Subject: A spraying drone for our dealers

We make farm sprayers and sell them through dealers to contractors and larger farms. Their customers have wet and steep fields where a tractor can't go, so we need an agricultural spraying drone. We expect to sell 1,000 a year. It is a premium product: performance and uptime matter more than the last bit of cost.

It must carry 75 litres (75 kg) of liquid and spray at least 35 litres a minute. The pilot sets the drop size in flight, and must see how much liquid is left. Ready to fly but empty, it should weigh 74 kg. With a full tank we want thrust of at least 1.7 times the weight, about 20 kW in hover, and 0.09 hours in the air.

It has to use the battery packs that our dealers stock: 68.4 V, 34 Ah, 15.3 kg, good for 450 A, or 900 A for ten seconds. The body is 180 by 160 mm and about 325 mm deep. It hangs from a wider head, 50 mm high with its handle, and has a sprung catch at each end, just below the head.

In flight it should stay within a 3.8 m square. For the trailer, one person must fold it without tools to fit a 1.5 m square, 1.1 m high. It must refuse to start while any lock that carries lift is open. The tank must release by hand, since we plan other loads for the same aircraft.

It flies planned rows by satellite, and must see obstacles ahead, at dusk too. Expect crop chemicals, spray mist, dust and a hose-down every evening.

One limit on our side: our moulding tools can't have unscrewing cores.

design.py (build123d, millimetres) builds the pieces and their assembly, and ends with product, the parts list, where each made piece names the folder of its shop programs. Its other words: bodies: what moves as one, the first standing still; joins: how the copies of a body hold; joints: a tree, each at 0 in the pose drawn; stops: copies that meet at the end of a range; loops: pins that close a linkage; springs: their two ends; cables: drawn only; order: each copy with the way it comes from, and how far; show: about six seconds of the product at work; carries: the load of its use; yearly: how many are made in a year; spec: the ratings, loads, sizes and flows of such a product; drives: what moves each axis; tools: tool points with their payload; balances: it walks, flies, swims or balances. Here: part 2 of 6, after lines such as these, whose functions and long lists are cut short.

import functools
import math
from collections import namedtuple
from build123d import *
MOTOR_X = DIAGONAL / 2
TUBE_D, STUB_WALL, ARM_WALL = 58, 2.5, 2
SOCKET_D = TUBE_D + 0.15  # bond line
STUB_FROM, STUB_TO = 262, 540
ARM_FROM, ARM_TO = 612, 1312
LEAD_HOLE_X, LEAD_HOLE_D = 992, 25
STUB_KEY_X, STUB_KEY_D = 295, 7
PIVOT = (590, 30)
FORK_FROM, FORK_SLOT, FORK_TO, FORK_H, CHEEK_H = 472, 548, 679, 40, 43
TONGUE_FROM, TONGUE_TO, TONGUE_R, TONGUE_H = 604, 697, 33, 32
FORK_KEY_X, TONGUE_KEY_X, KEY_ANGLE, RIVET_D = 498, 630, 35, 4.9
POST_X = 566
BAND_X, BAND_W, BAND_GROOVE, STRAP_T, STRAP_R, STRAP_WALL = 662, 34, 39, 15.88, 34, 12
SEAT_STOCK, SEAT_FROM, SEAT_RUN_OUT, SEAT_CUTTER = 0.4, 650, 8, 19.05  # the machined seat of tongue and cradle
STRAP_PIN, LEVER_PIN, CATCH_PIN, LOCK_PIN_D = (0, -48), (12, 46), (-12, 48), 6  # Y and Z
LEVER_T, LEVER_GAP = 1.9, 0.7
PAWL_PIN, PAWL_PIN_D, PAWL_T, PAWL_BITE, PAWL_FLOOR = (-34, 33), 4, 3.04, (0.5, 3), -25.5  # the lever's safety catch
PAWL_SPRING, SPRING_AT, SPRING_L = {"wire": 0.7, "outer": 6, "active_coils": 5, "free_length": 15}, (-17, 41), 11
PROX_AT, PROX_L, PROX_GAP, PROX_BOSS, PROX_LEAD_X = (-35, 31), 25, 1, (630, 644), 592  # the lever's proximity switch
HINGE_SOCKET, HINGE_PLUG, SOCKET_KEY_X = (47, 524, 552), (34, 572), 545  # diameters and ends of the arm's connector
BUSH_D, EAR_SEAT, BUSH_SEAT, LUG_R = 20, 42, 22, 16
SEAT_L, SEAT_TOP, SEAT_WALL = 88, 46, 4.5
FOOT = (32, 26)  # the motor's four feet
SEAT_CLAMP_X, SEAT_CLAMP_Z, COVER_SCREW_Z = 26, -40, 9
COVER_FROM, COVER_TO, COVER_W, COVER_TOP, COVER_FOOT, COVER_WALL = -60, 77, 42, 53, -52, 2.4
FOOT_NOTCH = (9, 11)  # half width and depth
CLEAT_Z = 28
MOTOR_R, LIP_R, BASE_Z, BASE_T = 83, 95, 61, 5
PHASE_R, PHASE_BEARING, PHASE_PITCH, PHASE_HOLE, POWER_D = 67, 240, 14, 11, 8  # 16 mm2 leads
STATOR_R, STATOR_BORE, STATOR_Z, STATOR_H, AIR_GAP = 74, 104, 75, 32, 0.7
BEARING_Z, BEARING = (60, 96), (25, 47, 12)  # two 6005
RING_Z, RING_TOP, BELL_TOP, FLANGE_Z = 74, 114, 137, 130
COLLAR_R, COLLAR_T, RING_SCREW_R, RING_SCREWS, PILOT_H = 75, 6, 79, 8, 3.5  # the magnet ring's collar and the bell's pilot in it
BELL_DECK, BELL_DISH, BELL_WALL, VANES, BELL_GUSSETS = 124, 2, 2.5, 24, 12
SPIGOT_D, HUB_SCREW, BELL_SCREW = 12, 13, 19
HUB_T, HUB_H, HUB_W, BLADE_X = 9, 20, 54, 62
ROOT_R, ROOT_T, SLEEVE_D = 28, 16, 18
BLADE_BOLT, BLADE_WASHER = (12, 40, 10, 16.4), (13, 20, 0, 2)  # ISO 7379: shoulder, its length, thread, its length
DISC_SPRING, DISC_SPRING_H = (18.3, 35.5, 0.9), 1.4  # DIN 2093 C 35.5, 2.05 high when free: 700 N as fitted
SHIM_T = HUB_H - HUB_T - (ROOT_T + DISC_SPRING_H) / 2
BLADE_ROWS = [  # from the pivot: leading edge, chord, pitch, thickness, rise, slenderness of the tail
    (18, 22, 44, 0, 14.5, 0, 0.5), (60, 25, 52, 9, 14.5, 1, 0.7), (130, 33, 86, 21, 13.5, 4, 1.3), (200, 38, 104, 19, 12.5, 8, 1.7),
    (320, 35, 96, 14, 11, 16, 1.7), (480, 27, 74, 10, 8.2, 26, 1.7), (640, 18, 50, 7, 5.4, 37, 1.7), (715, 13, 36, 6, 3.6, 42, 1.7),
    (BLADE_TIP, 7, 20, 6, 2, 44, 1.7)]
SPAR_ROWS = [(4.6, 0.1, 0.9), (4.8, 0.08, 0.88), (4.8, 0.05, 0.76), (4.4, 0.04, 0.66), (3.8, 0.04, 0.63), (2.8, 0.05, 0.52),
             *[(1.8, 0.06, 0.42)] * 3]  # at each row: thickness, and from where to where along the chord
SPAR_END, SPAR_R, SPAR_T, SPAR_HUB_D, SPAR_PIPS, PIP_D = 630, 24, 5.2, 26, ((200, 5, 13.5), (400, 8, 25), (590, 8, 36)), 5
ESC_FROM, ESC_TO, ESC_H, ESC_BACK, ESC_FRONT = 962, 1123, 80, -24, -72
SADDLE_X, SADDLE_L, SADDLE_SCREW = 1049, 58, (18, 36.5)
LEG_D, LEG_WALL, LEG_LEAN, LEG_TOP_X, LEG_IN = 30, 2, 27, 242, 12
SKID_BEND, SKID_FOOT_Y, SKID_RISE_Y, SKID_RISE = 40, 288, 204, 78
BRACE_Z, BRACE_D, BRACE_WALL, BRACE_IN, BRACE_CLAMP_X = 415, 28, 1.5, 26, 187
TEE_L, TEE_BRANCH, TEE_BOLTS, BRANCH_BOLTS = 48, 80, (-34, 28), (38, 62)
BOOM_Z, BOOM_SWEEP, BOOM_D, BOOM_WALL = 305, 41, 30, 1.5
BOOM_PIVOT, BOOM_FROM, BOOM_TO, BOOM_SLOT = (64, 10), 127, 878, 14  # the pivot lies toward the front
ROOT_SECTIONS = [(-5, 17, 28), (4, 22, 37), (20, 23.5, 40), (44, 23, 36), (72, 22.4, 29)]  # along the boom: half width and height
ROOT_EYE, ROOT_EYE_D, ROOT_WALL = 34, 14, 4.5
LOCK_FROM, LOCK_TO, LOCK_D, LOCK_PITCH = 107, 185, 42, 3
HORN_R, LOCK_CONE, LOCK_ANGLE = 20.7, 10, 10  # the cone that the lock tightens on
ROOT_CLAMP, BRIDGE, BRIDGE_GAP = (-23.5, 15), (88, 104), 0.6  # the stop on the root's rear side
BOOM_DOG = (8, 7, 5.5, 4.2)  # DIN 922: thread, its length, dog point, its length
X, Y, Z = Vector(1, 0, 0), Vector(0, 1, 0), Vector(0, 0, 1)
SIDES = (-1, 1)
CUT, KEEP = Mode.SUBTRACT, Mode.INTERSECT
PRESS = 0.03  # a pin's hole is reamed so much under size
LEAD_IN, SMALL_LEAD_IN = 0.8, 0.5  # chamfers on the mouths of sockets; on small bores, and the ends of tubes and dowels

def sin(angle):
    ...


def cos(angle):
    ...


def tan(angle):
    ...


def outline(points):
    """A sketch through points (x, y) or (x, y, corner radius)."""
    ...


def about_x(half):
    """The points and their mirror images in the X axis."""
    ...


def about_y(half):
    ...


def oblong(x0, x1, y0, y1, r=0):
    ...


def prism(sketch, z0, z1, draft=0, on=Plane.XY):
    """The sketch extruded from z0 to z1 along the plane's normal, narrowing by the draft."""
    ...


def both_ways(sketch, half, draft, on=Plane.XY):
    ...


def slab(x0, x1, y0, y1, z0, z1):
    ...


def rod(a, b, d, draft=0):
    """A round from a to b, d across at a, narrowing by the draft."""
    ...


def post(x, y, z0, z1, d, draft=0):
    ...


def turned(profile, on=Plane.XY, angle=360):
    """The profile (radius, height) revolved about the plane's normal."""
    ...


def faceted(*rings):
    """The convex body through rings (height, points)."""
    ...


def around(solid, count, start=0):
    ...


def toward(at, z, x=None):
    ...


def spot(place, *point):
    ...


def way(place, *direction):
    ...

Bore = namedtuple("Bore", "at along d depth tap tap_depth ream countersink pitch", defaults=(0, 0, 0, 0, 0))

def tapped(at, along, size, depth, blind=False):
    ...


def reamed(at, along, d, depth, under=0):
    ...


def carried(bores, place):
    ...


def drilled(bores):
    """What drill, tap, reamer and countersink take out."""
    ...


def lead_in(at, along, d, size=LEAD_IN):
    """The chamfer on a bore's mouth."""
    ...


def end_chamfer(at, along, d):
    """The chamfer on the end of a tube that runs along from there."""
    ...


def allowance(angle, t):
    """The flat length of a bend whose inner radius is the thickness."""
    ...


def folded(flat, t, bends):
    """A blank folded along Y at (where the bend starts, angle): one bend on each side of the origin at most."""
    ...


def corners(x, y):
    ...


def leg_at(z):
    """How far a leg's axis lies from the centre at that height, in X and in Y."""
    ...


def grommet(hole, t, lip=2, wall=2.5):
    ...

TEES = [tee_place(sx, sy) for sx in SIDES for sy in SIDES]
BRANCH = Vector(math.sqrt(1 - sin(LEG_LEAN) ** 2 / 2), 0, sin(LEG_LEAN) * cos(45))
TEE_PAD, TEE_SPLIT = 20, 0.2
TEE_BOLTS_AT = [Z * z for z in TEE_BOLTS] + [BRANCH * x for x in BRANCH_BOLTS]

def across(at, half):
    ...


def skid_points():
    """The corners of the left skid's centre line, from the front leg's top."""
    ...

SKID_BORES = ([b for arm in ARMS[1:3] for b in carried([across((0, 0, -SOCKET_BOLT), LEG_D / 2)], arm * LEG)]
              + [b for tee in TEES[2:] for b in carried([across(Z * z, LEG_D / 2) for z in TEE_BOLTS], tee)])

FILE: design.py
def make_skid():
    points = skid_points()
    with BuildPart() as part:
        with BuildLine():
            FilletPolyline(points, radius=SKID_BEND)
        with BuildSketch(Plane(points[0], z_dir=points[1] - points[0])):
            Circle(LEG_D / 2)
            Circle(LEG_D / 2 - LEG_WALL, mode=CUT)
        sweep()
        add([end_chamfer(end, inward - end, LEG_D) for end, inward in (points[:2], points[:-3:-1])], mode=CUT)
        add(drilled(SKID_BORES), mode=CUT)
    return part.part


def tee_rooms(grow=0):
    return [post(0, 0, -TEE_L, TEE_L, LEG_D + grow), rod(BRANCH * TEE_BRANCH, BRANCH * (BRACE_IN - 1), BRACE_D + grow),
            rod(BRANCH * BRACE_IN, BRANCH * 5, BRACE_D - 4 + grow)]


@functools.cache
def tee_shell():
    """Half a tee: four bolts through both halves draw them on to leg and brace."""
    with BuildPart() as part:
        add([turned([(0, -TEE_L), (17.6, -TEE_L), (19, 4 - TEE_L), (19, TEE_L - 4), (17.6, TEE_L), (0, TEE_L)]),
             rod((0, 0, 0), BRANCH * (TEE_BRANCH - 3), 35.5), rod(BRANCH * (TEE_BRANCH - 3), BRANCH * TEE_BRANCH, 35.5, 22)])
        add([rod(at, at + Y * TEE_PAD, 12, 2) for at in TEE_BOLTS_AT])
        add([*tee_rooms(), *[rod(at, at + Y * TEE_PAD, 5.8, 0.5) for at in TEE_BOLTS_AT]], mode=CUT)
        split(bisect_by=Plane.XZ.offset(-TEE_SPLIT), keep=Keep.BOTTOM)
    return part.part


def make_tee_shell():
    with BuildPart() as part:
        add(tee_shell())
    return part.part


def make_tee_cap():
    with BuildPart() as part:
        add(tee_shell())
        mirror(about=Plane.XZ, mode=Mode.REPLACE)
    return part.part


BRACE_HALF = leg_at(BRACE_Z) - BRACE_IN
BRACE_BORES = [across((side * (leg_at(BRACE_Z) - x), 0, 0), BRACE_D / 2) for side in SIDES for x in BRANCH_BOLTS]
BRACES = [toward((0, tee.position.Y, BRACE_Z), X.cross(way(tee, 0, 1, 0)), X) for tee in TEES[2:]]


def tube(d, wall, x0, x1, bores=(), chamfered=False):
    with BuildPart() as part:
        with BuildSketch(Plane.YZ.offset(x0)):
            Circle(d / 2)
            Circle(d / 2 - wall, mode=CUT)
        extrude(amount=x1 - x0)
        if chamfered:
            add([end_chamfer(X * x0, X, d), end_chamfer(X * x1, -X, d)], mode=CUT)
        if bores:
            add(drilled(bores), mode=CUT)
    return part.part


def make_brace():
    return tube(BRACE_D, BRACE_WALL, -BRACE_HALF, BRACE_HALF, BRACE_BORES)


WING_T, WING_SCREW = 12.7, (6.5, -22)
WING_BORES = [Bore((WING_SCREW[0], WING_SCREW[1], WING_T / 2), -X, 4.5, 5.5), tapped((-1, WING_SCREW[1], WING_T / 2), -X, 4, 7.5)]


def brace_clamp_flat():
    with BuildSketch() as flat:
        Circle(18.5)
        add(outline(about_y([(WING_SCREW[0], -15), (WING_SCREW[0], -28), (13, -35, 2), (9, -39, 2), (0, -30)])))
        add(outline(about_y([(5, 15), (5, 27, 4), (14, 35, 2), (10, 39, 2), (0, 31, 4)])))
        Circle(BRACE_D / 2, mode=CUT)
        add(oblong(-1, 1, -40, -10), mode=CUT)
    return flat.sketch


def make_brace_clamp():
    """A slit collar with a pair of horns above and below."""
    with BuildPart() as part:
        extrude(brace_clamp_flat(), WING_T)
        add(drilled(WING_BORES), mode=CUT)
    return part.part


# ---------------------------------------------------------------- arms
KEY_WAYS = [Vector(0, -cos(KEY_ANGLE), side * sin(KEY_ANGLE)) for side in SIDES]
FORK_KEY_R, TONGUE_KEY_R = 35, TONGUE_R - 0.8
POST_WAY = Vector(0, -cos(50), sin(50))


def key_holes(x):
    return [Bore(X * x + out * (TUBE_D / 2), -out, RIVET_D, 5) for out in KEY_WAYS]


def key_seats(x, r):
    return [Bore(X * x + out * r, -out, RIVET_D, 9, countersink=9.4) for out in KEY_WAYS]


def blind_rivet(length):
    # Two back up each bonded socket. The bulge that setting gives is left off
    r = RIVET_D / 2
    return spindle([(1.4, 0), (4.7, 0), (r, r - 4.7), (r, -length), (0, -length), (0, -2), (1.4, -2)], [])


STUB_BORES = key_holes(FORK_KEY_X) + [Bore((STUB_KEY_X, 0, side * TUBE_D / 2), -Z * side, STUB_KEY_D, 5) for side in SIDES]
ARM_TUBE_BORES = (key_holes(TONGUE_KEY_X) + [Bore((LEAD_HOLE_X, -TUBE_D / 2, 0), Y, LEAD_HOLE_D, 12)]
                  + [Bore((MOTOR_X, side * TUBE_D / 2, COVER_SCREW_Z), -Y * side, 4.2, 8) for side in SIDES])


def make_stub_tube():
    return tube(TUBE_D, STUB_WALL, STUB_FROM, STUB_TO, STUB_BORES, chamfered=True)


def make_arm_tube():
    return tube(TUBE_D, ARM_WALL, ARM_FROM, ARM_TO, ARM_TUBE_BORES, chamfered=True)


def tube_grommet(hole, bore, outside):
    """Lines a hole in the underside of a tube that lies along X; its lip lies in the tube's bore."""
    with BuildPart() as part:
        add(post(0, 0, 0, -outside, hole + 3) & rod((-hole, 0, 0), (hole, 0, 0), bore))
        add(post(0, 0, 0, -outside, hole) & rod((-hole, 0, 0), (hole, 0, 0), outside))
        add([rod((-hole, 0, 0), (hole, 0, 0), bore - 2), post(0, 0, 0, -outside, hole - 3)], mode=CUT)
    return part.part


def make_arm_grommet():
    return tube_grommet(LEAD_HOLE_D, TUBE_D - 2 * ARM_WALL, TUBE_D)


SIDE_ON = Plane((0, 0, 0), x_dir=X, z_dir=Y)  # sketches in X and -Z


CRADLE_D, CRADLE_FROM = 2 * TONGUE_R + 0.06, BAND_X - BAND_W / 2 - 1


def fork_slot():
    """The cradle, with stock where it is bored, and the gap between the fork's cheeks."""
    r = CRADLE_D / 2 + 0.3
    with BuildSketch() as section:
        with BuildLine():
            ThreePointArc((0, r), (-r, 0), (0, -r))
            Polyline((0, -r), (60, -r - 60 * tan(1)), (60, r + 60 * tan(1)), (0, r))
        make_face()
    stock = turned([(r + 1, CRADLE_FROM), (TONGUE_R - SEAT_STOCK, CRADLE_FROM + 3), (TONGUE_R - SEAT_STOCK, FORK_TO + 11), (r + 1, FORK_TO + 11)],
                   Plane.YZ) & slab(0, 900, -50, 0, -50, 50)
    return prism(section.sketch, FORK_SLOT, FORK_TO + 10, on=Plane.YZ).cut(
        stock, prism(outline([(FORK_SLOT - 1, -40), (FORK_SLOT + 2.4, -40), (FORK_SLOT, 61), (FORK_SLOT - 1, 61)]), -50, 50))


def bore_core(mouth, floor):
    """The tapered core of a tube's socket, and of the cable way behind it."""
    side = math.copysign(1, floor - mouth)
    return [rod((mouth, 0, 0), (floor, 0, 0), SOCKET_D - 0.4, 0.5), rod((floor - side, 0, 0), (floor + side * 14, 0, 0), 48, 2)]


def pawl_room():
    """The catch's slot, and its spring's pocket."""
    half = PAWL_T / 2 + 0.25
    slot = prism(oblong(BAND_X - half, BAND_X + half, -60, -20), PAWL_FLOOR, -45, -1, SIDE_ON)
    return [slot.cut(rod((0, 0, 0), (FORK_TO, 0, 0), 2 * BAND_GROOVE)),
            rod((BAND_X, *SPRING_AT), (BAND_X, -45, SPRING_AT[1]), PAWL_SPRING["outer"] + 0.4, -1)]


def fork_casting():
    cheek = outline([(FORK_FROM + 8, 0), (FORK_FROM + 8, 12), (FORK_SLOT - 12, 38, 30), (PIVOT[0] + 12, PIVOT[1] + 22, 20),
                     (BAND_X - BAND_W / 2 - 2, 4), (BAND_X - BAND_W / 2 - 2, 0)])
    flank = outline(about_x([(FORK_FROM + 6, 24), (FORK_SLOT - 4, FORK_H, 60), (PIVOT[0] - 34, FORK_H), (PIVOT[0] - 16, CHEEK_H, 30),
                             (PIVOT[0] + 16, CHEEK_H, 30), (PIVOT[0] + 34, FORK_H), (FORK_TO, FORK_H)]))
    band = BAND_X - BAND_W / 2
    with BuildPart() as part:
        add(turned([(0, FORK_FROM), (32, FORK_FROM), (33.5, FORK_FROM + 6), (FORK_KEY_R, FORK_KEY_X - 8), (FORK_KEY_R + 0.6, FORK_KEY_X + 8),
                    (FORK_H - 0.2, FORK_SLOT + 2, 80), (FORK_H - 0.2, band),
                    (43, band + 0.5), (43, band + 5), (BAND_GROOVE, band + 5.5), (BAND_GROOVE, FORK_TO - 5.5), (43, FORK_TO - 5), (43, FORK_TO - 0.3),
                    (TONGUE_R - 1, FORK_TO), (0, FORK_TO)], Plane.YZ))
        add(slab(FORK_FROM, FORK_TO, 0, 50, -50, 50), mode=CUT)
        add(rod((FORK_FROM, 0, 0), (FORK_SLOT + 2, 0, 0), 64, -1.2) & slab(0, 600, 0, 50, -50, 50))
        cheeks = prism(cheek, -CHEEK_H, CHEEK_H) & prism(flank, 0, 60, 1, SIDE_ON)
        add(cheeks.cut(prism(oblong(FORK_FROM - 9, FORK_SLOT - 6, -17, 17, 2), 60, 0, 1, SIDE_ON),
                       prism(outline(about_x([(FORK_FROM - 9, 8), (FORK_SLOT - 6, FORK_H - 8, 3)])), 60, 0, 1, SIDE_ON)))
        eye = outline([(-14, -26), (-7, STRAP_PIN[1] - 7, 6), (7, STRAP_PIN[1] - 7, 6), (7, -40), (0, -36)])
        (py, pz), (cy, cz) = PAWL_PIN, CATCH_PIN
        catch = outline([(py + 6, pz - 9), (py - 5.5, pz - 5.5, 4), (py - 5.5, pz + 5, 4), (cy - 10, cz - 1, 3), (cy - 7, cz + 6.6, 4), (0, cz + 7),
                         (0, 36)])
        sy, sz = PROX_AT
        boss = outline([(sy + 10, sz - 10), (sy - 5, sz - 5, 4), (sy - 5, sz + 5, 4), (sy + 22, sz + 5.6), (sy + 22, sz)])
        for lug, x0, x1, sides in ((eye, band, BAND_X - STRAP_T / 2 - 0.6, SIDES), (eye, BAND_X + STRAP_T / 2 + 0.6, FORK_TO, SIDES),
                                   (catch, BAND_X - 6, BAND_X + 6, [-1]), (boss, *PROX_BOSS, [-1])):
            add([prism(lug, x0, x1, on=Plane.YZ) & prism(oblong(x0, x1, -70, 70), 0, side * 42, 1, SIDE_ON) for side in sides])
        add([fork_slot(), *bore_core(FORK_FROM, STUB_TO), *pawl_room()], mode=CUT)
    return part.part


PROX_WAY, SOCKET_KEY, PROX_GROMMET = Vector(0, *PROX_AT).normalized(), (4, 8), (2.5, 6.3, -8, 1)
FORK_BORES = [*key_seats(FORK_KEY_X, FORK_KEY_R), reamed((*PIVOT, CHEEK_H), -Z, BUSH_D, 2 * CHEEK_H),
              tapped(X * POST_X + POST_WAY * FORK_H, -POST_WAY, 6, 9),
              reamed((BAND_X - BAND_W / 2, *STRAP_PIN), X, LOCK_PIN_D, BAND_W, PRESS), reamed((BAND_X - 6, *CATCH_PIN), X, LOCK_PIN_D, 12, PRESS),
              reamed((BAND_X + 6, *PAWL_PIN), -X, PAWL_PIN_D, 12, 0.02),
              Bore((PROX_BOSS[0], *PROX_AT), X, 4.5, 15.5, tap=5, tap_depth=14, pitch=0.5), Bore(X * PROX_LEAD_X + PROX_WAY * FORK_H, -PROX_WAY, 6, 9),
              Bore((SOCKET_KEY_X, FORK_H + 2, 0), -Y, SOCKET_KEY[0] + 0.2, 8), tapped((SOCKET_KEY_X, FORK_H - 6, 0), -Y, SOCKET_KEY[0], 12.5)]
EAR_SEAT_D = 26


def make_hinge_fork():
    with BuildPart() as part:
        add(fork_casting())
        add([rod((FORK_FROM, 0, 0), (STUB_TO, 0, 0), SOCKET_D), rod((FORK_TO, 0, 0), (CRADLE_FROM, 0, 0), CRADLE_D),
             *[post(*PIVOT, side * EAR_SEAT, side * 45, EAR_SEAT_D) for side in SIDES]], mode=CUT)
        add([lead_in(X * FORK_FROM, X, SOCKET_D), *drilled(FORK_BORES)], mode=CUT)
    return part.part


BAND_R = TONGUE_R + SEAT_STOCK


def tongue_pockets():
    """Four pockets that leave a cross of ribs."""
    x0, x1, h = PIVOT[0] + 14, BAND_X - BAND_W / 2 - 4, TONGUE_H - 5
    x = (x0 + x1) / 2
    shapes = [[(x0 + 6, s * h, 1.5), (x1 - 6, s * h, 1.5), (x, s * 6, 1.5)] for s in SIDES] + [[(e, h - 8, 1.5), (e, 8 - h, 1.5), (x + s * 4, 0, 1.5)]
            for e, s in ((x0, -1), (x1, 1))]
    return [prism(outline(shape), 50, 8, 1, SIDE_ON).cut(rod((TONGUE_FROM - 9, 0, 0), (TONGUE_TO, 0, 0), 2 * TONGUE_R)).solid() for shape in shapes]


def tongue_cores():
    return [rod((TONGUE_TO, 0, 0), (ARM_FROM, 0, 0), SOCKET_D - 0.4, 0.5), rod((ARM_FROM + 1, 0, 0), (TONGUE_FROM - 1.5, 0, 0), 33, 2)]


def tongue_casting():
    px, py = PIVOT
    band = BAND_X - BAND_W / 2
    lug = outline([(px - LUG_R, py - LUG_R, LUG_R - 1), (TONGUE_FROM + 2, py - LUG_R), (TONGUE_FROM + 2, 4), (band, 4), (band, 33),
                   (px + 14, py + LUG_R, 20), (px - LUG_R, py + LUG_R, LUG_R - 1)])
    with BuildPart() as part:
        add(turned([(0, TONGUE_FROM - 1), (15, TONGUE_FROM - 1), (TONGUE_R - 0.9, TONGUE_FROM + 0.4), (TONGUE_R - 0.3, TONGUE_FROM + 16),
                    (TONGUE_R - 0.3, SEAT_FROM + 1), (BAND_R, SEAT_FROM + 2.5),
                    (BAND_R, FORK_TO + 2), (TONGUE_R - 0.3, FORK_TO + 4), (TONGUE_R - 0.3, TONGUE_TO - 6), (TONGUE_R - 1.5, TONGUE_TO),
                    (0, TONGUE_TO)], Plane.YZ))
        for x0, x1 in ((band - 1, BAND_X - STRAP_T / 2 - 3.5), (BAND_X + STRAP_T / 2 + 3.5, FORK_TO + 1)):
            add(turned([(30, x0), (38, x0 + 1), (38, x1 - 1), (30, x1)], Plane.YZ) & prism(outline(about_x([(14, 0), (15.5, 45), (45, 45)])),
                    band - 2, TONGUE_TO, on=Plane.YZ))
        add(both_ways(lug, TONGUE_H, 1))
        add(tongue_pockets(), mode=CUT)
        add(tongue_cores(), mode=CUT)
        add([post(px, py, side * 33, 0, 8.3, 0.7) for side in SIDES], mode=CUT)
    return part.part


TONGUE_BORES = [*key_seats(TONGUE_KEY_X, TONGUE_KEY_R),
                *[tapped((*PIVOT, side * BUSH_SEAT), -Z * side, 10, 21)._replace(depth=BUSH_SEAT + 1) for side in SIDES]]


def tongue_seat():
    """What the mill takes from the half that lies in the cradle, in Y and Z."""
    r = TONGUE_R + SEAT_CUTTER / 2
    with BuildSketch() as swept:
        SlotArc(ThreePointArc(*[(r * cos(a), r * sin(a)) for a in (90 - SEAT_RUN_OUT, 180, 270 + SEAT_RUN_OUT)], mode=Mode.PRIVATE), SEAT_CUTTER)
    return swept.sketch


def make_hinge_tongue():
    with BuildPart() as part:
        add(tongue_casting())
        add(prism(tongue_seat(), SEAT_FROM, TONGUE_TO, on=Plane.YZ), mode=CUT)
        add([rod((TONGUE_TO, 0, 0), (ARM_FROM, 0, 0), SOCKET_D), *[post(*PIVOT, side * BUSH_SEAT, side * 35, BUSH_D) for side in SIDES]], mode=CUT)
        add([lead_in(X * TONGUE_TO, -X, SOCKET_D), *[lead_in((*PIVOT, side * TONGUE_H), -Z * side, BUSH_D, SMALL_LEAD_IN) for side in SIDES]], mode=CUT)
        add(drilled(TONGUE_BORES), mode=CUT)
    return part.part


BUSH_L = EAR_SEAT - BUSH_SEAT + 0.1
BUSH_BORE = Bore((0, 0, 0), Z, 10.2, BUSH_L + 4)
BUSH_PROFILE = [(0, 0), (BUSH_D / 2 - 0.5, 0), (BUSH_D / 2 - 0.025, 0.5), (BUSH_D / 2 - 0.025, BUSH_L), (12, BUSH_L), (12, BUSH_L + 2),
                (0, BUSH_L + 2)]


def spindle(profile, bores):
    with BuildPart() as part:
        add(turned(profile))
        if bores:
            add(drilled(bores), mode=CUT)
    return part.part


def make_pivot_bush():
    """Clamped to the tongue by its screw, it turns in the fork's cheek."""
    return spindle(BUSH_PROFILE, [BUSH_BORE])


def strap_flat():
    with BuildSketch() as flat:
        Circle(STRAP_R + STRAP_WALL)
        add(oblong(4, 50, -50, 50), mode=KEEP)
        with Locations(STRAP_PIN, LEVER_PIN):
            Circle(7)
        add(outline([(4, -38), (27, -36), (4, -53.5), (0, -48)]))
        add(outline([(6, 36), (33, 31), (17, 50.5), (6, 46)]))
        Circle(STRAP_R, mode=CUT)
    return flat.sketch


STRAP_WAYS = [Vector(cos(a), sin(a)) for a in (-40, 40)]
STRAP_BORES = [Bore((*STRAP_PIN, STRAP_T), -Z, LOCK_PIN_D + 0.1, STRAP_T + 1), reamed((*LEVER_PIN, STRAP_T), -Z, LOCK_PIN_D, STRAP_T, PRESS),
               *[tapped(out * (STRAP_R + STRAP_WALL) + Z * STRAP_T / 2, -out, 6, STRAP_WALL + 2) for out in STRAP_WAYS]]


def make_lock_strap():
    """Two set screws in it press the tongue into its cradle; they are set with the lever open, until it shuts with 50 N."""
    with BuildPart() as part:
        extrude(strap_flat(), STRAP_T)
        add(drilled(STRAP_BORES), mode=CUT)
    return part.part


LEVER_HALF, LEVER_DROP = STRAP_T / 2 + LEVER_GAP - LEVER_T, 11  # the pivot lies LEVER_DROP under the web
LEVER_BENDS = [(-side * LEVER_HALF, 90) for side in SIDES]
LEVER_REACH, LEVER_PAST = LEVER_PIN[0] - CATCH_PIN[0], CATCH_PIN[1] - LEVER_PIN[1]


def lever_flat():
    """Y runs from the pivot to the grip. The slot's outer flank draws the strap tight, and the pin comes to rest LEVER_PAST beyond dead
    centre, so that the strap's pull shuts the lever. The catch stands in the web's window. The toe on the inner flange just covers the
    proximity switch, and is half off it at 3 degrees, before dead centre at 5."""
    root = LEVER_HALF + allowance(90, LEVER_T)
    pin, window = root + LEVER_DROP - LEVER_T, LEVER_PIN[0] - PAWL_PIN[0] - PAWL_BITE[1]
    with BuildSketch() as flat:
        add(outline(about_y([(root + 1, -1), (root + 1, -6.5, 1), (pin + 6.5, -6.5, 5), (pin + 6.5, LEVER_REACH + 12, 4),
                             (root + 1, LEVER_REACH + 32), (LEVER_HALF - 1, LEVER_REACH + 32), (LEVER_HALF - 1, LEVER_REACH + 42, 3)])))
        x, y = pin + LEVER_PIN[1] - PROX_AT[1], LEVER_PIN[0] - PROX_AT[0]
        add(outline([(-root - 1, LEVER_REACH + 9), (-pin - 6.5, LEVER_REACH + 9), (-x - 0.3, y - 7, 3), (-x - 4.5, y + 6, 3), (-root - 1, LEVER_REACH + 32)]))
        with Locations((-pin, 0), (pin, 0)):
            Circle(LOCK_PIN_D / 2 + 0.05, mode=CUT)
        add(oblong(-PAWL_T / 2 - 0.8, PAWL_T / 2 + 0.8, window - 13, window, 0.5), mode=CUT)
        r, seat = LOCK_PIN_D / 2, pin - LEVER_PAST
        for side in SIDES:
            add(outline([(side * (seat - r), LEVER_REACH - r - 1.5, 2), (side * (seat - r), LEVER_REACH + r, 2), (side * (pin + 3), LEVER_REACH + r),
                         (side * (pin + 7), LEVER_REACH + r + 1), (side * (pin + 7), LEVER_REACH - r - 2.5)]), mode=CUT)
    return flat.sketch


def make_lock_lever():
    with BuildPart() as part:
        add(folded(lever_flat(), LEVER_T, LEVER_BENDS))
    return part.part


PAWL_BORES = [Bore((0, 0, PAWL_T), -Z, PAWL_PIN_D + 0.1, PAWL_T + 1)]


def pawl_flat():
    """X and Y are the arm's Y and Z, from the pin. The lever's pull draws the head in; the heel rests on the fork, the nose holds the spring."""
    (tip, stem), web = PAWL_BITE, LEVER_PIN[1] + LEVER_DROP + LEVER_T + 0.2 - PAWL_PIN[1]
    seat, spring = SPRING_AT[0] - SPRING_L - PAWL_PIN[0], SPRING_AT[1] - PAWL_PIN[1]
    heel = math.sqrt(BAND_GROOVE ** 2 - (PAWL_PIN[0] + 2.5) ** 2) - PAWL_PIN[1]
    return outline([(-4.6, -3, 4), (-0.5, heel, 1), (2.5, heel), (seat, 1, 3), (seat, spring - 1.5), (seat + 2, spring - 1.5, 0.5),
                    (seat + 2, spring + 1.5, 0.5), (seat, spring + 1.5), (seat, spring + 5), (9, web - 4, 5), (9, web + 6.5, 1), (6.5, web + 6.5, 1),
                    (tip, web + 1), (tip, web), (stem + 0.3, web), (stem + 0.3, web - 4, 3), (-4.6, 4, 5)])


def make_lock_pawl():
    """The safety catch: it snaps over the shut lever, and a thumb pushes it aside."""
    with BuildPart() as part:
        extrude(pawl_flat(), PAWL_T)
        add(drilled(PAWL_BORES), mode=CUT)
    return part.part


def make_pawl_spring():
    return ring(PAWL_SPRING["outer"] - 2 * PAWL_SPRING["wire"], PAWL_SPRING["outer"], 0, SPRING_L)


PROX_FACE = BAND_X - LEVER_HALF - 2 * LEVER_T - PROX_GAP
PROX_NUT = (5, 7, 2.5)  # it locks the switch at its gap


def make_lock_sensor():
    """It sees the lever's toe: the flight controller arms only with all four levers past dead centre."""
    return spindle([(0, -PROX_L), (2.1, -PROX_L), (2.5, 0.4 - PROX_L), (2.5, -0.4), (2.1, 0), (0, 0)], [])


def make_hinge_socket():
    """It closes the fork's cable way; a set screw in its dimple holds and clocks it. Z points along the arm."""
    (d, back, front), lip = HINGE_SOCKET, FORK_SLOT + 2
    with BuildPart() as part:
        add(turned([(0, back), (15, back), (15, STUB_TO - 4), (d / 2 - 1, STUB_TO - 4), (d / 2, STUB_TO - 3), (d / 2, lip), (26, lip), (26, front),
                    (14, front), (14, front - 12), (0, front - 12)]))
        add(rod((d / 2 - 1.5, 0, SOCKET_KEY_X), (d, 0, SOCKET_KEY_X), SOCKET_KEY[0] + 0.2), mode=CUT)
    return part.part


def make_hinge_plug():
    """It stands in the open fork, where a hand reaches its latch ring once the arm is folded."""
    (d, end), front = HINGE_PLUG, HINGE_SOCKET[2]
    return spindle([(0, front - 12), (13.2, front - 12), (14, front - 11.2), (14, front), (d / 2, front), (d / 2, end - 6), (12, end), (0, end)], [])


def make_strap_post():
    """The knob that takes the strap of the folded blades."""
    with BuildPart() as part:
        add(turned([(0, -6), (3, -6), (3, 0), (13, 0), (14, 7, 3), (5, 11), (3, 11), (3, 24), (5.5, 24), (5.5, 27, 1), (0, 27)]))
    return part.part


def saddle_section():
    r, foot = TUBE_D / 2, ESC_BACK + 1
    with BuildSketch() as section:
        Circle(r + 3)
        add([oblong(foot, 0, -r - 3, r + 3), oblong(foot, foot + 4, -ESC_H / 2 - 1, ESC_H / 2 + 1, 1)])
        add(oblong(-40, foot, -45, 45), mode=CUT)
        Circle(r, mode=CUT)
        add(oblong(-40, 0, -r, r), mode=CUT)
    return section.sketch


SADDLE_BORES = [Bore((x, ESC_BACK + 5, z), -Y, 4.5, 5) for x, z in corners(*SADDLE_SCREW)]


def make_controller_saddle():
    with BuildPart() as part:
        add(prism(saddle_section(), -SADDLE_L / 2, SADDLE_L / 2, on=Plane.YZ))
        add(drilled(SADDLE_BORES), mode=CUT)
    return part.part


PHASES = (-1, 0, 1)
PHASE_HOLES = [tuple(spot(Rot(0, 0, PHASE_BEARING), PHASE_R, -n * PHASE_PITCH, 0))[:2] for n in PHASES]
PHASE_SOCKETS = [(ESC_TO + 4, -45 + 7 * n, 16 + 12 * n) for n in PHASES]


def make_speed_controller():
    """The motor's three leads plug into its outer end."""
    half, light = ESC_H / 2, ESC_FROM + 18
    with BuildPart() as part:
        add(prism(oblong(ESC_FRONT + 8, ESC_BACK, -half, half, 3), light, ESC_TO, on=Plane.YZ))
        add([rod((ESC_TO, y, z), (x, y, z), 12) for x, y, z in PHASE_SOCKETS])
        add([slab(light + 4, ESC_TO - 6, ESC_FRONT, ESC_FRONT + 9, z - 1.5, z + 1.5) for z in range(-35, 36, 10)])
        add(prism(oblong(ESC_FRONT - 2, ESC_BACK - 6, -half - 3, half + 3, 8), SADDLE_X - 22, SADDLE_X + 8, on=Plane.YZ))
        add(rod((ESC_FROM, 0, 0), (ESC_TO, 0, 0), TUBE_D), mode=CUT)
        add([rod((SADDLE_X + x, ESC_BACK, z), (SADDLE_X + x, ESC_BACK - 10, z), 4) for x, z in corners(*SADDLE_SCREW)], mode=CUT)
    return part.part


def make_light_lens():
    with BuildPart() as part:
        add(prism(oblong(ESC_FROM + 2, ESC_FROM + 13, -24, 24, 3), ESC_FRONT + 1.5, ESC_FRONT + 8, on=SIDE_ON))
    return part.part


def make_navigation_light():
    with BuildPart() as part:
        add(prism(oblong(ESC_FRONT + 2, -TUBE_D / 2 - 2, -34, 34, 8), ESC_FROM + 18, ESC_FROM, 8, Plane.YZ))
        add(make_light_lens(), mode=CUT)
    return part.part


def cover_side(z):
    """Half the tip cover's width at that height."""
    return COVER_W - (COVER_TOP - z) * tan(1)


def seat_section():
    r = TUBE_D / 2
    with BuildSketch() as section:
        Circle(r + SEAT_WALL)
        for side in SIDES:
            pad = [(cover_side(z) - COVER_WALL - 0.03, z) for z in (COVER_SCREW_Z - 6, COVER_SCREW_Z + 6)]
            add(outline([(side * y, *rest) for y, *rest in [(FOOT[1] - 6.5, 20), (30, 0), *pad, (FOOT[1] + 6.5, 22, 3), (FOOT[1] + 6.5, SEAT_TOP, 1),
                                                            (FOOT[1] - 6.5, SEAT_TOP, 1)]]))
        add(oblong(-11, 11, SEAT_CLAMP_Z - 6.5, -r, 2))
        Circle(r, mode=CUT)
    return section.sketch


SEAT_SLIT = 2
SEAT_BORES = ([tapped((x, y, SEAT_TOP), -Z, 6, 17, blind=True) for x, y in corners(*FOOT)]
              + [b for side in SIDES for b in (Bore((side * SEAT_CLAMP_X, 11, SEAT_CLAMP_Z), -Y, 6.6, 10),
                                               tapped((side * SEAT_CLAMP_X, -1, SEAT_CLAMP_Z), -Y, 6, 12.5))]
              + [tapped((0, side * 39, COVER_SCREW_Z), -Y * side, 4, 13) for side in SIDES])


def make_motor_seat():
    with BuildPart() as part:
        add(prism(seat_section(), -SEAT_L / 2, SEAT_L / 2, on=Plane.YZ))
        add([lead_in(X * (side * SEAT_L / 2), -X * side, TUBE_D) for side in SIDES], mode=CUT)
        add([slab(-SEAT_L, SEAT_L, -SEAT_SLIT / 2, SEAT_SLIT / 2, -50, 0), *drilled(SEAT_BORES)], mode=CUT)
    return part.part

def cover_body(wall):
    """The tip cover's skin, or the room that lies a wall inside it."""
    plan = outline(about_x([(COVER_FROM + wall, COVER_W - wall, 9 - wall), (COVER_TO - 14 - wall / 3, COVER_W - wall, 20 - wall),
                            (COVER_TO - wall, COVER_W - 9 - wall * 0.6, 10 - wall)]))
    scoop = [(COVER_FROM - 5, COVER_FOOT - 9), (COVER_FROM - 5, -22 + wall), (COVER_TO - 40 + wall, -16 + wall, 14),
             (COVER_TO - 22 + wall, COVER_FOOT - 9)]
    with BuildPart() as part:
        add(prism(plan, COVER_TOP, COVER_FOOT + wall, 1))
        fillet(part.faces().sort_by(Axis.Z)[0].edges(), 6 - wall)
        keel = prism(outline(about_y([(29 - wall, COVER_FOOT - 10), (31 - wall, -28 + wall / 2), (COVER_W + 3 - wall, -12 + wall)])), COVER_FROM - 9,
                     COVER_TO, on=Plane.YZ)
        add(prism(outline(scoop), -50, 50, on=Plane.XZ).cut(keel), mode=CUT)
    return part.part


CLEAT = Pos(COVER_TO - (COVER_TOP - CLEAT_Z) * tan(1), 0, CLEAT_Z) * Rot(0, 91, 0)


def cover_pins():
    seat = cover_side(COVER_SCREW_Z) - 0.3
    sides = [turned([(0, seat - 6), (2.3, seat - 6), (2.3, seat), (5, seat), (5.3, seat + 60), (0, seat + 60)],
                    Plane((0, 0, COVER_SCREW_Z), z_dir=Y * side)) for side in SIDES]
    return [*sides, rod((COVER_TO - 4, 0, CLEAT_Z), (COVER_TO + 60, 0, CLEAT_Z), 3.3)]


def cover_notch():
    r = TUBE_D / 2 + 0.6
    return prism(outline(about_y([(r, -r, r - 0.5), (r + 3, COVER_TOP + 1)])), COVER_FROM - 1, COVER_FROM + 12, on=Plane.YZ)


def foot_notches():
    """In the rim, at the motor's feet."""
    half, depth = FOOT_NOTCH
    notch = outline(about_y([(half - 2, COVER_TOP - depth, 5), (half, COVER_TOP + 1)]))
    return [prism(notch, side * (COVER_W - 5), side * (COVER_W + 1), on=Plane.XZ).moved(Pos(x, 0)) for x, side in corners(FOOT[0], 1)]


def make_tip_cover():
    with BuildPart() as part:
        add(cover_body(0))
        add([prism(oblong(x - 1.2, x + 1.2, -22, 22, 1), COVER_FOOT + 1, COVER_FOOT - 8, 1) for x in (COVER_TO - 12, COVER_TO - 19, COVER_TO - 26)])
        add([cover_body(COVER_WALL), cover_notch(), post(0, 0, COVER_FOOT - 1, COVER_FOOT + 4, 5)], mode=CUT)
        add([*cover_pins(), *foot_notches()], mode=CUT)
    return part.part


def make_tip_cleat():
    """A T on the arm's tip, for the strap that ties the folded arm. Z points outward."""
    with BuildPart() as part:
        add(both_ways(outline(about_y([(7, 0), (5, 12, 2), (22, 13, 2), (22, 19, 2.5)])), 3, 2, Plane.YZ))
        add(post(0, 0, 0, 10, 2.3), mode=CUT)
    return part.part


# ---------------------------------------------------------------- motors and rotors
TOWER_FOOT, TOWER_TOP, TOWER_R, CLIP_T, CLIP_D = 54, 112, 29, 1.75, 49.5  # groove for DIN 472, 47
BEARING_TOP, BEARING_SEAT = BEARING_Z[1] + BEARING[2], BEARING[1] / 2 - 0.005  # M7 for the 6005, which have C3 clearance


def vents(r0, r1, z0, z1, count, span, start=0):
    window = outline(about_x([(r0 * cos(span / 2), r0 * sin(span / 2), 3), (r1 * cos(span / 2), r1 * sin(span / 2), 3)]))
    return around(prism(window, z0, z1, 3), count, start)


def motor_base_casting(stock=0.5):
    plate, seat, bore = BASE_Z + BASE_T, STATOR_BORE / 2, BEARING[1] / 2
    with BuildPart() as part:
        add(turned([(bore - stock, TOWER_FOOT), (TOWER_R, TOWER_FOOT), (TOWER_R + 0.4, BASE_Z, 1.5), (MOTOR_R - 0.5, BASE_Z, 2), (MOTOR_R, plate),
                    (MOTOR_R - 0.4, RING_Z - 2),
                    (MOTOR_R - 3.5, RING_Z - 2), (MOTOR_R - 4, plate, 1.5), (seat + 2.6, plate, 1.5), (seat + 2.2, STATOR_Z + stock),
                    (seat + stock + 0.6, STATOR_Z + stock), (seat + stock, TOWER_TOP - 4),
                    (seat - 3.2, TOWER_TOP - 4), (seat - 4, plate, 1), (TOWER_R, plate, 1.5), (TOWER_R - 1, TOWER_TOP), (19.7, TOWER_TOP),
                    (19.8, BEARING_TOP - stock), (bore - stock - 0.6, BEARING_TOP - stock)]))
        add([post(x, y, BASE_Z + 1, SEAT_TOP, 15, 2) for x, y in corners(*FOOT)])
        add(around(prism(oblong(TOWER_R - 2, seat - 2, -2, 2), plate - 1, TOWER_TOP - 14, 1), 4))
        add([post(x, y, plate + 1, BASE_Z - 1, PHASE_HOLE + 0.3, 1) for x, y in PHASE_HOLES], mode=CUT)
        add(vents(58, 78, plate + 1, BASE_Z - 1, 12, 19, PHASE_BEARING)[1:], mode=CUT)
        add(around(prism(outline(about_y([(12, RING_Z - 5, 1), (13, RING_Z)])), MOTOR_R - 7, MOTOR_R + 1, on=Plane.YZ), 12), mode=CUT)
        add([post(x, y, plate + 1, SEAT_TOP, 7.1, 0.7) for x, y in corners(*FOOT)], mode=CUT)
    return part.part


def make_motor_base():
    seat, bore = STATOR_BORE / 2, BEARING_SEAT
    with BuildPart() as part:
        add(motor_base_casting())
        add(turned([(0, TOWER_FOOT), (bore + 0.5, TOWER_FOOT), (bore, TOWER_FOOT + 0.5), (bore, BEARING_Z[0] - 2), (CLIP_D / 2, BEARING_Z[0] - 2),
                    (CLIP_D / 2, BEARING_Z[0]), (bore, BEARING_Z[0]), (bore, BEARING_TOP), (0, BEARING_TOP)]), mode=CUT)
        add(turned([(seat, STATOR_Z), (seat + 4, STATOR_Z), (seat + 4, TOWER_TOP - 4), (seat - 0.6, TOWER_TOP - 4), (seat, TOWER_TOP - 4.6)]),
            mode=CUT)
    return part.part


def annulus(d0, d1):
    with BuildSketch() as sketch:
        Circle(d1 / 2)
        Circle(d0 / 2, mode=CUT)
    return sketch.sketch


def ring(d0, d1, z0, z1):
    with BuildPart() as part:
        with BuildSketch(Plane.XY.offset(z0)):
            add(annulus(d0, d1))
        extrude(amount=z1 - z0)
    return part.part


def make_phase_grommet():
    return grommet(PHASE_HOLE, BASE_T, 1, (PHASE_HOLE - POWER_D) / 2)


def make_motor_stator():
    """The cooling air passes up the slots, between the coils."""
    top = STATOR_Z + STATOR_H
    with BuildPart() as part:
        add(ring(STATOR_BORE + 0.06, 2 * STATOR_R, STATOR_Z, top))
        add(around(slab(59, STATOR_R + 1, -1.2, 1.2, STATOR_Z, top), 36, 5), mode=CUT)
        add(around(prism(outline([(-4.4, STATOR_Z - 2), (-2.4, STATOR_Z - 5), (2.4, STATOR_Z - 5), (4.4, STATOR_Z - 2), (4.4, top + 2),
                                  (2.4, top + 5), (-2.4, top + 5), (-4.4, top + 2)]), 57, STATOR_R - 3, on=Plane.YZ), 36))
    return part.part


RING_HOLES = [(RING_SCREW_R * cos(360 * k / RING_SCREWS), RING_SCREW_R * sin(360 * k / RING_SCREWS)) for k in range(RING_SCREWS)]


def make_motor_magnet_ring():
    inner = STATOR_R + AIR_GAP
    with BuildPart() as part:
        add([ring(2 * inner + 8, 2 * MOTOR_R, RING_Z, RING_TOP), ring(2 * COLLAR_R, 2 * MOTOR_R, RING_TOP - COLLAR_T, RING_TOP)])
        add(around(slab(inner, inner + 4.2, -4.6, 4.6, STATOR_Z, STATOR_Z + STATOR_H), 42))
        add([post(x, y, RING_TOP, RING_TOP - COLLAR_T - 0.5, 4) for x, y in RING_HOLES], mode=CUT)
        add(lead_in(Z * RING_TOP, -Z, 2 * COLLAR_R, 0.3), mode=CUT)
    return part.part


SPACER, SPACER_L = (41, BEARING[1] - 0.1), BEARING_Z[1] - BEARING_Z[0] - BEARING[2]


def make_bearing_spacer():
    return ring(*SPACER, 0, SPACER_L)


INNER_SPACER = [(BEARING[0] / 2 + 0.1, 0), (15, 0), (15, SPACER_L - 3), (SPACER[0] / 2 - 0.5, SPACER_L - 3), (SPACER[0] / 2 - 0.5, SPACER_L - 1),
                (15, SPACER_L - 1), (15, SPACER_L), (BEARING[0] / 2 + 0.1, SPACER_L)]


def make_inner_spacer():
    """Through it, press and end screw bear on the inner rings alone; its collar keeps it in line until the shaft is in."""
    return spindle(INNER_SPACER, [])


def make_circlip():
    with BuildPart() as part:
        add(ring(42, CLIP_D, -CLIP_T, 0))
        add(slab(0, 30, -4, 4, -CLIP_T, 0), mode=CUT)
    return part.part


# The spigot reaches through both hub clamps, so that it guides the bell before the magnets meet the stator.
SHAFT_FOOT, SHAFT_TOP, JOURNAL_R = BEARING_Z[0] + 0.5, BELL_TOP + 2 * HUB_H - 2, BEARING[0] / 2 + 0.005  # ground to k5
SHAFT_PROFILE = [(0, SHAFT_FOOT), (JOURNAL_R - 0.8, SHAFT_FOOT), (JOURNAL_R, SHAFT_FOOT + 0.8), (JOURNAL_R, BEARING_TOP), (15, BEARING_TOP),
                 (15, FLANGE_Z - 9), (25, FLANGE_Z - 9),
                 (25, FLANGE_Z), (SPIGOT_D / 2 - 0.015, FLANGE_Z), (SPIGOT_D / 2 - 0.015, SHAFT_TOP - 1), (SPIGOT_D / 2 - 1, SHAFT_TOP),
                 (0, SHAFT_TOP)]
HUB_SCREWS, BELL_SCREWS = corners(HUB_SCREW, HUB_SCREW), [(side * BELL_SCREW, 0) for side in SIDES]
SHAFT_END = tapped((0, 0, SHAFT_FOOT), Z, 8, 18, blind=True)
SHAFT_BORES = [tapped((x, y, FLANGE_Z), -Z, size, 11.5) for size, screws in ((6, HUB_SCREWS), (5, BELL_SCREWS)) for x, y in screws]


def make_motor_shaft():
    return spindle(SHAFT_PROFILE, [SHAFT_END, *SHAFT_BORES])


END_WASHER_T = 4.76


def end_washer_flat():
    with BuildSketch() as flat:
        Circle(15.5)
        Circle(4.25, mode=CUT)
    return flat.sketch


def make_end_washer():
    with BuildPart() as part:
        extrude(end_washer_flat(), END_WASHER_T)
    return part.part


PILOT_Z, PILOT_R = RING_TOP - PILOT_H, COLLAR_R + 0.015


def bell_casting(stock=0.5):
    """A closed deck with a radial fan under it: air enters through the base, rises between the coils and leaves between magnet ring and lip.
    Every third vane has a boss for a screw and a lug of the pilot, which lies inside the steel ring, so that heat tightens it."""
    top, under, foot = BELL_DECK - BELL_DISH, BELL_DECK - BELL_WALL, RING_TOP - stock
    side = outline([(44, top - 1), (50, foot), (MOTOR_R + 2, foot), (LIP_R - 1, under - 1.5), (LIP_R - 1, under + 1), (74, under + 1), (69, top - 1)])
    vane = prism(side, -2, 2, on=Plane.XZ) & prism(oblong(40, LIP_R, -1.2, 1.2), under + 1, foot, 1.5)
    gusset = faceted((top - 1, [(x, y) for x in (43, 54) for y in (-2.2, 2.2)]), (BELL_TOP - 4, [(x, y) for x in (41.5, 45) for y in (-1.8, 1.8)]))
    lug = prism(oblong(COLLAR_R - 3, COLLAR_R + stock + 0.4, -4.2, 4.2, 1), under, PILOT_Z, 1.5)
    with BuildPart() as part:
        add(turned([(SPIGOT_D / 2 - stock, FLANGE_Z - stock), (27, FLANGE_Z - stock), (29, BELL_TOP - 4.5), (39, BELL_TOP - 4.5, 2),
                    (43, under - BELL_DISH, 3), (69, under - BELL_DISH), (74, under), (LIP_R, under), (LIP_R - 0.2, BELL_DECK, 1.5),
                    (73, BELL_DECK), (68, top), (46, top, 2), (42, BELL_TOP + stock, 3), (SPIGOT_D / 2 - stock - 0.3, BELL_TOP + stock)]))
        add(around(vane, VANES))
        add([*around(lug, RING_SCREWS), *[post(x, y, under + 1, foot, 9, 2) for x, y in RING_HOLES]])
        add(around(gusset, BELL_GUSSETS, 180 / BELL_GUSSETS))
    return part.part


BELL_SUNK = 0.2
BELL_BORES = ([Bore((x, y, BELL_TOP), -Z, 6.4, 9) for x, y in HUB_SCREWS] + [Bore((x, y, BELL_DECK), -Z, 4.3, 11) for x, y in RING_HOLES]
              + [Bore((x, y, BELL_TOP), -Z, 5.3, 9, countersink=11.2 + 2 * BELL_SUNK) for x, y in BELL_SCREWS])


def make_motor_bell():
    with BuildPart() as part:
        add(bell_casting())
        add(turned([(PILOT_R - SMALL_LEAD_IN, PILOT_Z), (PILOT_R, PILOT_Z + SMALL_LEAD_IN), (PILOT_R, RING_TOP), (LIP_R, RING_TOP), (LIP_R, PILOT_Z)]),
            mode=CUT)
        add(turned([(0, RING_TOP), (30, RING_TOP), (30, FLANGE_Z), (SPIGOT_D / 2, FLANGE_Z), (SPIGOT_D / 2, BELL_TOP), (50, BELL_TOP),
                    (50, BELL_TOP + 1), (0, BELL_TOP + 1)]), mode=CUT)
        add(drilled(BELL_BORES), mode=CUT)
    return part.part


HUB_BOSS = 29


def hub_plan():
    return outline(about_y(about_x([(HUB_BOSS, HUB_W / 2, 40), (BLADE_X + 21, 19, 17)])))


HUB_BORES = [Bore((x, y, HUB_H), -Z, 6.4, HUB_H + 1) for x, y in HUB_SCREWS]
HUB_FITS = [reamed((0, 0, HUB_H), -Z, SPIGOT_D, HUB_H), *[reamed((side * BLADE_X, 0, HUB_T), -Z, BLADE_BOLT[0], HUB_T) for side in SIDES]]


def make_hub_clamp():
    """Two of these, boss to boss, hold the blades' roots."""
    with BuildPart() as part:
        extrude(hub_plan(), HUB_H)
        add([slab(side * HUB_BOSS, side * 100, -40, 40, HUB_T, HUB_H) for side in SIDES], mode=CUT)
        add(drilled(HUB_BORES + HUB_FITS), mode=CUT)
        add([lead_in((*b.at[:2], z), along, b.ream, SMALL_LEAD_IN) for b in HUB_FITS for z, along in ((b.at[2], -Z), (0, Z))], mode=CUT)
    return part.part


GATE_PAD = 0.3
SLEEVE, SHIM = (BLADE_BOLT[0], SLEEVE_D - 0.05), (SLEEVE_D + 0.3, 2 * ROOT_R - 8)
BLADE_SLEEVE_L = 2 * (HUB_H - HUB_T)


def make_blade_sleeve():
    """The bolt clamps it between the hub clamps, metal on metal; the blade swings on it, with 5 N m of friction from the disc spring."""
    with BuildPart() as part:
        add(ring(*SLEEVE, 0, BLADE_SLEEVE_L))
        add([end_chamfer(Z * z, along, SLEEVE[1]) for z, along in ((0, Z), (BLADE_SLEEVE_L, -Z))], mode=CUT)
    return part.part


def make_blade_bolt():
    """Its ground shoulder lies in both clamps; no thread carries the blade's pull."""
    d, length, size, threaded = BLADE_BOLT
    r, end = d / 2 - 0.02, -length - threaded
    with BuildPart() as part:
        add(turned([(0, end), (size / 2 - 1, end), (size / 2, end + 1), (size / 2, -length), (r - 0.4, -length), (r, 0.4 - length), (r, 0), (9, 0),
                    (9, 8.2), (8.2, 9), (0, 9)]))
        add(prism(hexagon(6), 9, 4), mode=CUT)
    return part.part


def make_disc_spring():
    bore, d, t = DISC_SPRING
    return spindle([(bore / 2, 0), (d / 2, DISC_SPRING_H - t), (d / 2, DISC_SPRING_H), (bore / 2, t)], [])


def make_blade_friction_washer():
    return ring(*SHIM, 0, SHIM_T)


def aerofoil(x, lead, chord, pitch, thick, rise, tail, front=0, back=1):
    """Points from the trailing edge over the back and the nose to the trailing edge; the section spans the chord from front to back."""
    camber, crest = min(x / 200, 1) * 0.04 * chord, 1 / (1 + 2 * tail)

    def at(u, side):
        half, s = thick / 2 * math.sqrt(u / crest) * ((1 - u) / (1 - crest)) ** tail + 0.5 * u, front + u * (back - front)
        y, z = lead - chord * s, 4 * camber * s * (1 - s)
        return Vector(x, y * cos(pitch) - z * sin(pitch), rise + y * sin(pitch) + z * cos(pitch) + side * half)

    steps = (1, 0.92, 0.76, 0.54, 0.32, 0.14, 0.035)
    return [*(at(u, 1) for u in steps), at(0, 0), *(at(u, -1) for u in steps[::-1])]


def lofted(rows):
    sections = [aerofoil(*row) for row in rows]
    return Solid.make_loft([Wire([Edge.make_spline(p, parameters=list(range(len(p)))), Edge.make_line(p[-1], p[0])]) for p in sections])


@functools.cache
def blade_skin():
    return lofted(BLADE_ROWS)


@functools.cache
def spar_skin():
    rows = [(*row[:4], thick, row[5], 0.7, *span) for row, (thick, *span) in zip(BLADE_ROWS, SPAR_ROWS)]
    return lofted(rows).split(Plane.YZ.offset(SPAR_END), keep=Keep.BOTTOM)


def eye_bore():
    return [post(0, 0, side * ROOT_T / 2, 0, SLEEVE_D + 0.26, 0.5) for side in SIDES]


def spar_body():
    return [spar_skin(), *[post(0, 0, 0, side * h / 2, d, 2) for side in SIDES for d, h in ((2 * SPAR_R, SPAR_T), (SPAR_HUB_D, ROOT_T))]]


def spar_pips():
    return [post(x, y, z, z + side * 14, PIP_D, 2) for (x, y, z) in SPAR_PIPS for side in SIDES]


@functools.cache
def spar():
    """The blade's first shot. Its eye and three pips hold it in the second mould, so that the thick blade sets without voids."""
    with BuildPart() as part:
        add([*spar_body(), *[pip & blade_skin() for pip in spar_pips()]])
        add(eye_bore(), mode=CUT)
    return part.part


def blade_outside():
    return [blade_skin(), *[post(0, 0, 0, side * ROOT_T / 2, 2 * ROOT_R, 2) for side in SIDES], slab(-ROOT_R - GATE_PAD, 1 - ROOT_R, -4, 4, -2.5, 2.5)]


@functools.cache
def blade():
    """For a rotor that turns anticlockwise, seen from above. Fused on its spar it is solid; thick nose and slender tail keep its mass forward.
    In moist nylon (E 6 GPa) it twists under 0.7 degrees at 2400 rpm, is free of flutter to 3000, and pulls 10.5 kN: 21 MPa in the neck."""
    with BuildPart() as part:
        add(blade_outside())
        add([*spar_body(), *spar_pips()], mode=CUT)
    return part.part


def of_hand(shape, hand):
    with BuildPart() as part:
        add(shape)
        if hand < 0:
            mirror(about=Plane.XZ, mode=Mode.REPLACE)
    return part.part


def make_blade_spar_ccw():
    return of_hand(spar(), 1)


def make_blade_spar_cw():
    return of_hand(spar(), -1)


def make_rotor_blade_ccw():
    return of_hand(blade(), 1)


def make_rotor_blade_cw():
    return of_hand(blade(), -1)


# ---------------------------------------------------------------- booms
BOOM_BEARINGS = (180 - BOOM_SWEEP, BOOM_SWEEP)  # right, left


def root_place(side, bearing):
    """X runs out along the boom, and the rear leg lies in the plane of X and Z."""
    up, out = way(TEES[2 + side], 0, 0, 1), Vector(cos(bearing), sin(bearing), 0)
    return toward((side * leg_at(BOOM_Z), leg_at(BOOM_Z), BOOM_Z), out.cross(up.cross(out)), out)


BOOMS = [root_place(side, bearing) for side, bearing in zip(SIDES, BOOM_BEARINGS)]
ROOT_LEAN = math.degrees(math.asin(sin(LEG_LEAN) * cos(45 - BOOM_SWEEP)))
ON_LEG = Rot(0, -ROOT_LEAN, 0)
ROOT_SLEEVE, ROOT_EAR = (-44, 36), 8  # along the leg
ROOT_SEAT, HORN_MOUTH = BOOM_SLOT + 0.5 + BOOM_DOG[1], HORN_R + LOCK_CONE * tan(LOCK_ANGLE)
ROOT_NECK, LEAF_HALF, LEAF_EAR = HORN_MOUTH + 3 * tan(LOCK_ANGLE), 14, 7


def boom_pivot(hand):
    """The front is +Y on the right boom, hand 1."""
    return BOOM_PIVOT[0], hand * BOOM_PIVOT[1]


def root_bores(hand):
    """The clamp's screws face the front."""
    x, z = ROOT_CLAMP
    return [tapped((*boom_pivot(hand), side * ROOT_SEAT), -Z * side, BOOM_DOG[0], BOOM_DOG[1] + 3.5) for side in SIDES] + carried(
        [b for side in SIDES for b in (Bore((x, hand * ROOT_EAR, side * z), -Y * hand, 5.3, 7), tapped((x, -hand, side * z), -Y * hand, 5, 9))], ON_LEG)


def horn_gap(x0, x1, y0, y1):
    """Between the horns; it narrows from y0 to y1."""
    half, draft = BOOM_SLOT + 0.8, abs(y1 - y0) * tan(0.6)
    return faceted(*[(y, [(x, side * z) for x in (x0 + d, x1 - d) for side in SIDES]) for y, z, d in ((y0, half, 0), (y1, half - draft, draft))]).moved(
        Plane((0, 0, 0), x_dir=X, z_dir=Y).location)


def knuckle_room():
    """What the knuckle sweeps, in front of the bridge. The front wall's edge is bevelled for the folded leaf."""
    x, y = BOOM_PIVOT
    plan = outline([(x - 13, -LEAF_HALF - BRIDGE_GAP), (LOCK_FROM + 30, -LEAF_HALF - BRIDGE_GAP), (LOCK_FROM + 30, 30), (x - 24, 30), (x - 14, y + 6)])
    return horn_gap(0, 200, 30, -LEAF_HALF - 1) & prism(plan, -20, 20)


@functools.cache
def teardrop(wall):
    """The root's skin, or the room that lies a wall inside it."""
    with BuildPart() as part:
        for x, half_width, half_height in [*ROOT_SECTIONS, (LOCK_FROM - 3, ROOT_NECK, ROOT_NECK)]:
            with BuildSketch(Plane((x, 0, 0), x_dir=Z, z_dir=X)):
                Ellipse(half_height - wall, half_width - wall)
        loft()
    return part.part.solid()


def root_pocket():
    """From the rear: it cores the body out to the front wall, and lets hoses and leads in."""
    core = prism(outline([(9, -30, 4), (53, -26, 4), (53, 27, 4), (38, 29, 3)]), -30, 30, 1.5, SIDE_ON)
    return [(core & teardrop(ROOT_WALL)).solid(), (core & slab(0, 100, -30, 0, -50, 50)).solid(), horn_gap(40, BRIDGE[0], -30, 0),
            horn_gap(BRIDGE[1], LOCK_FROM + 30, -30, 0)]
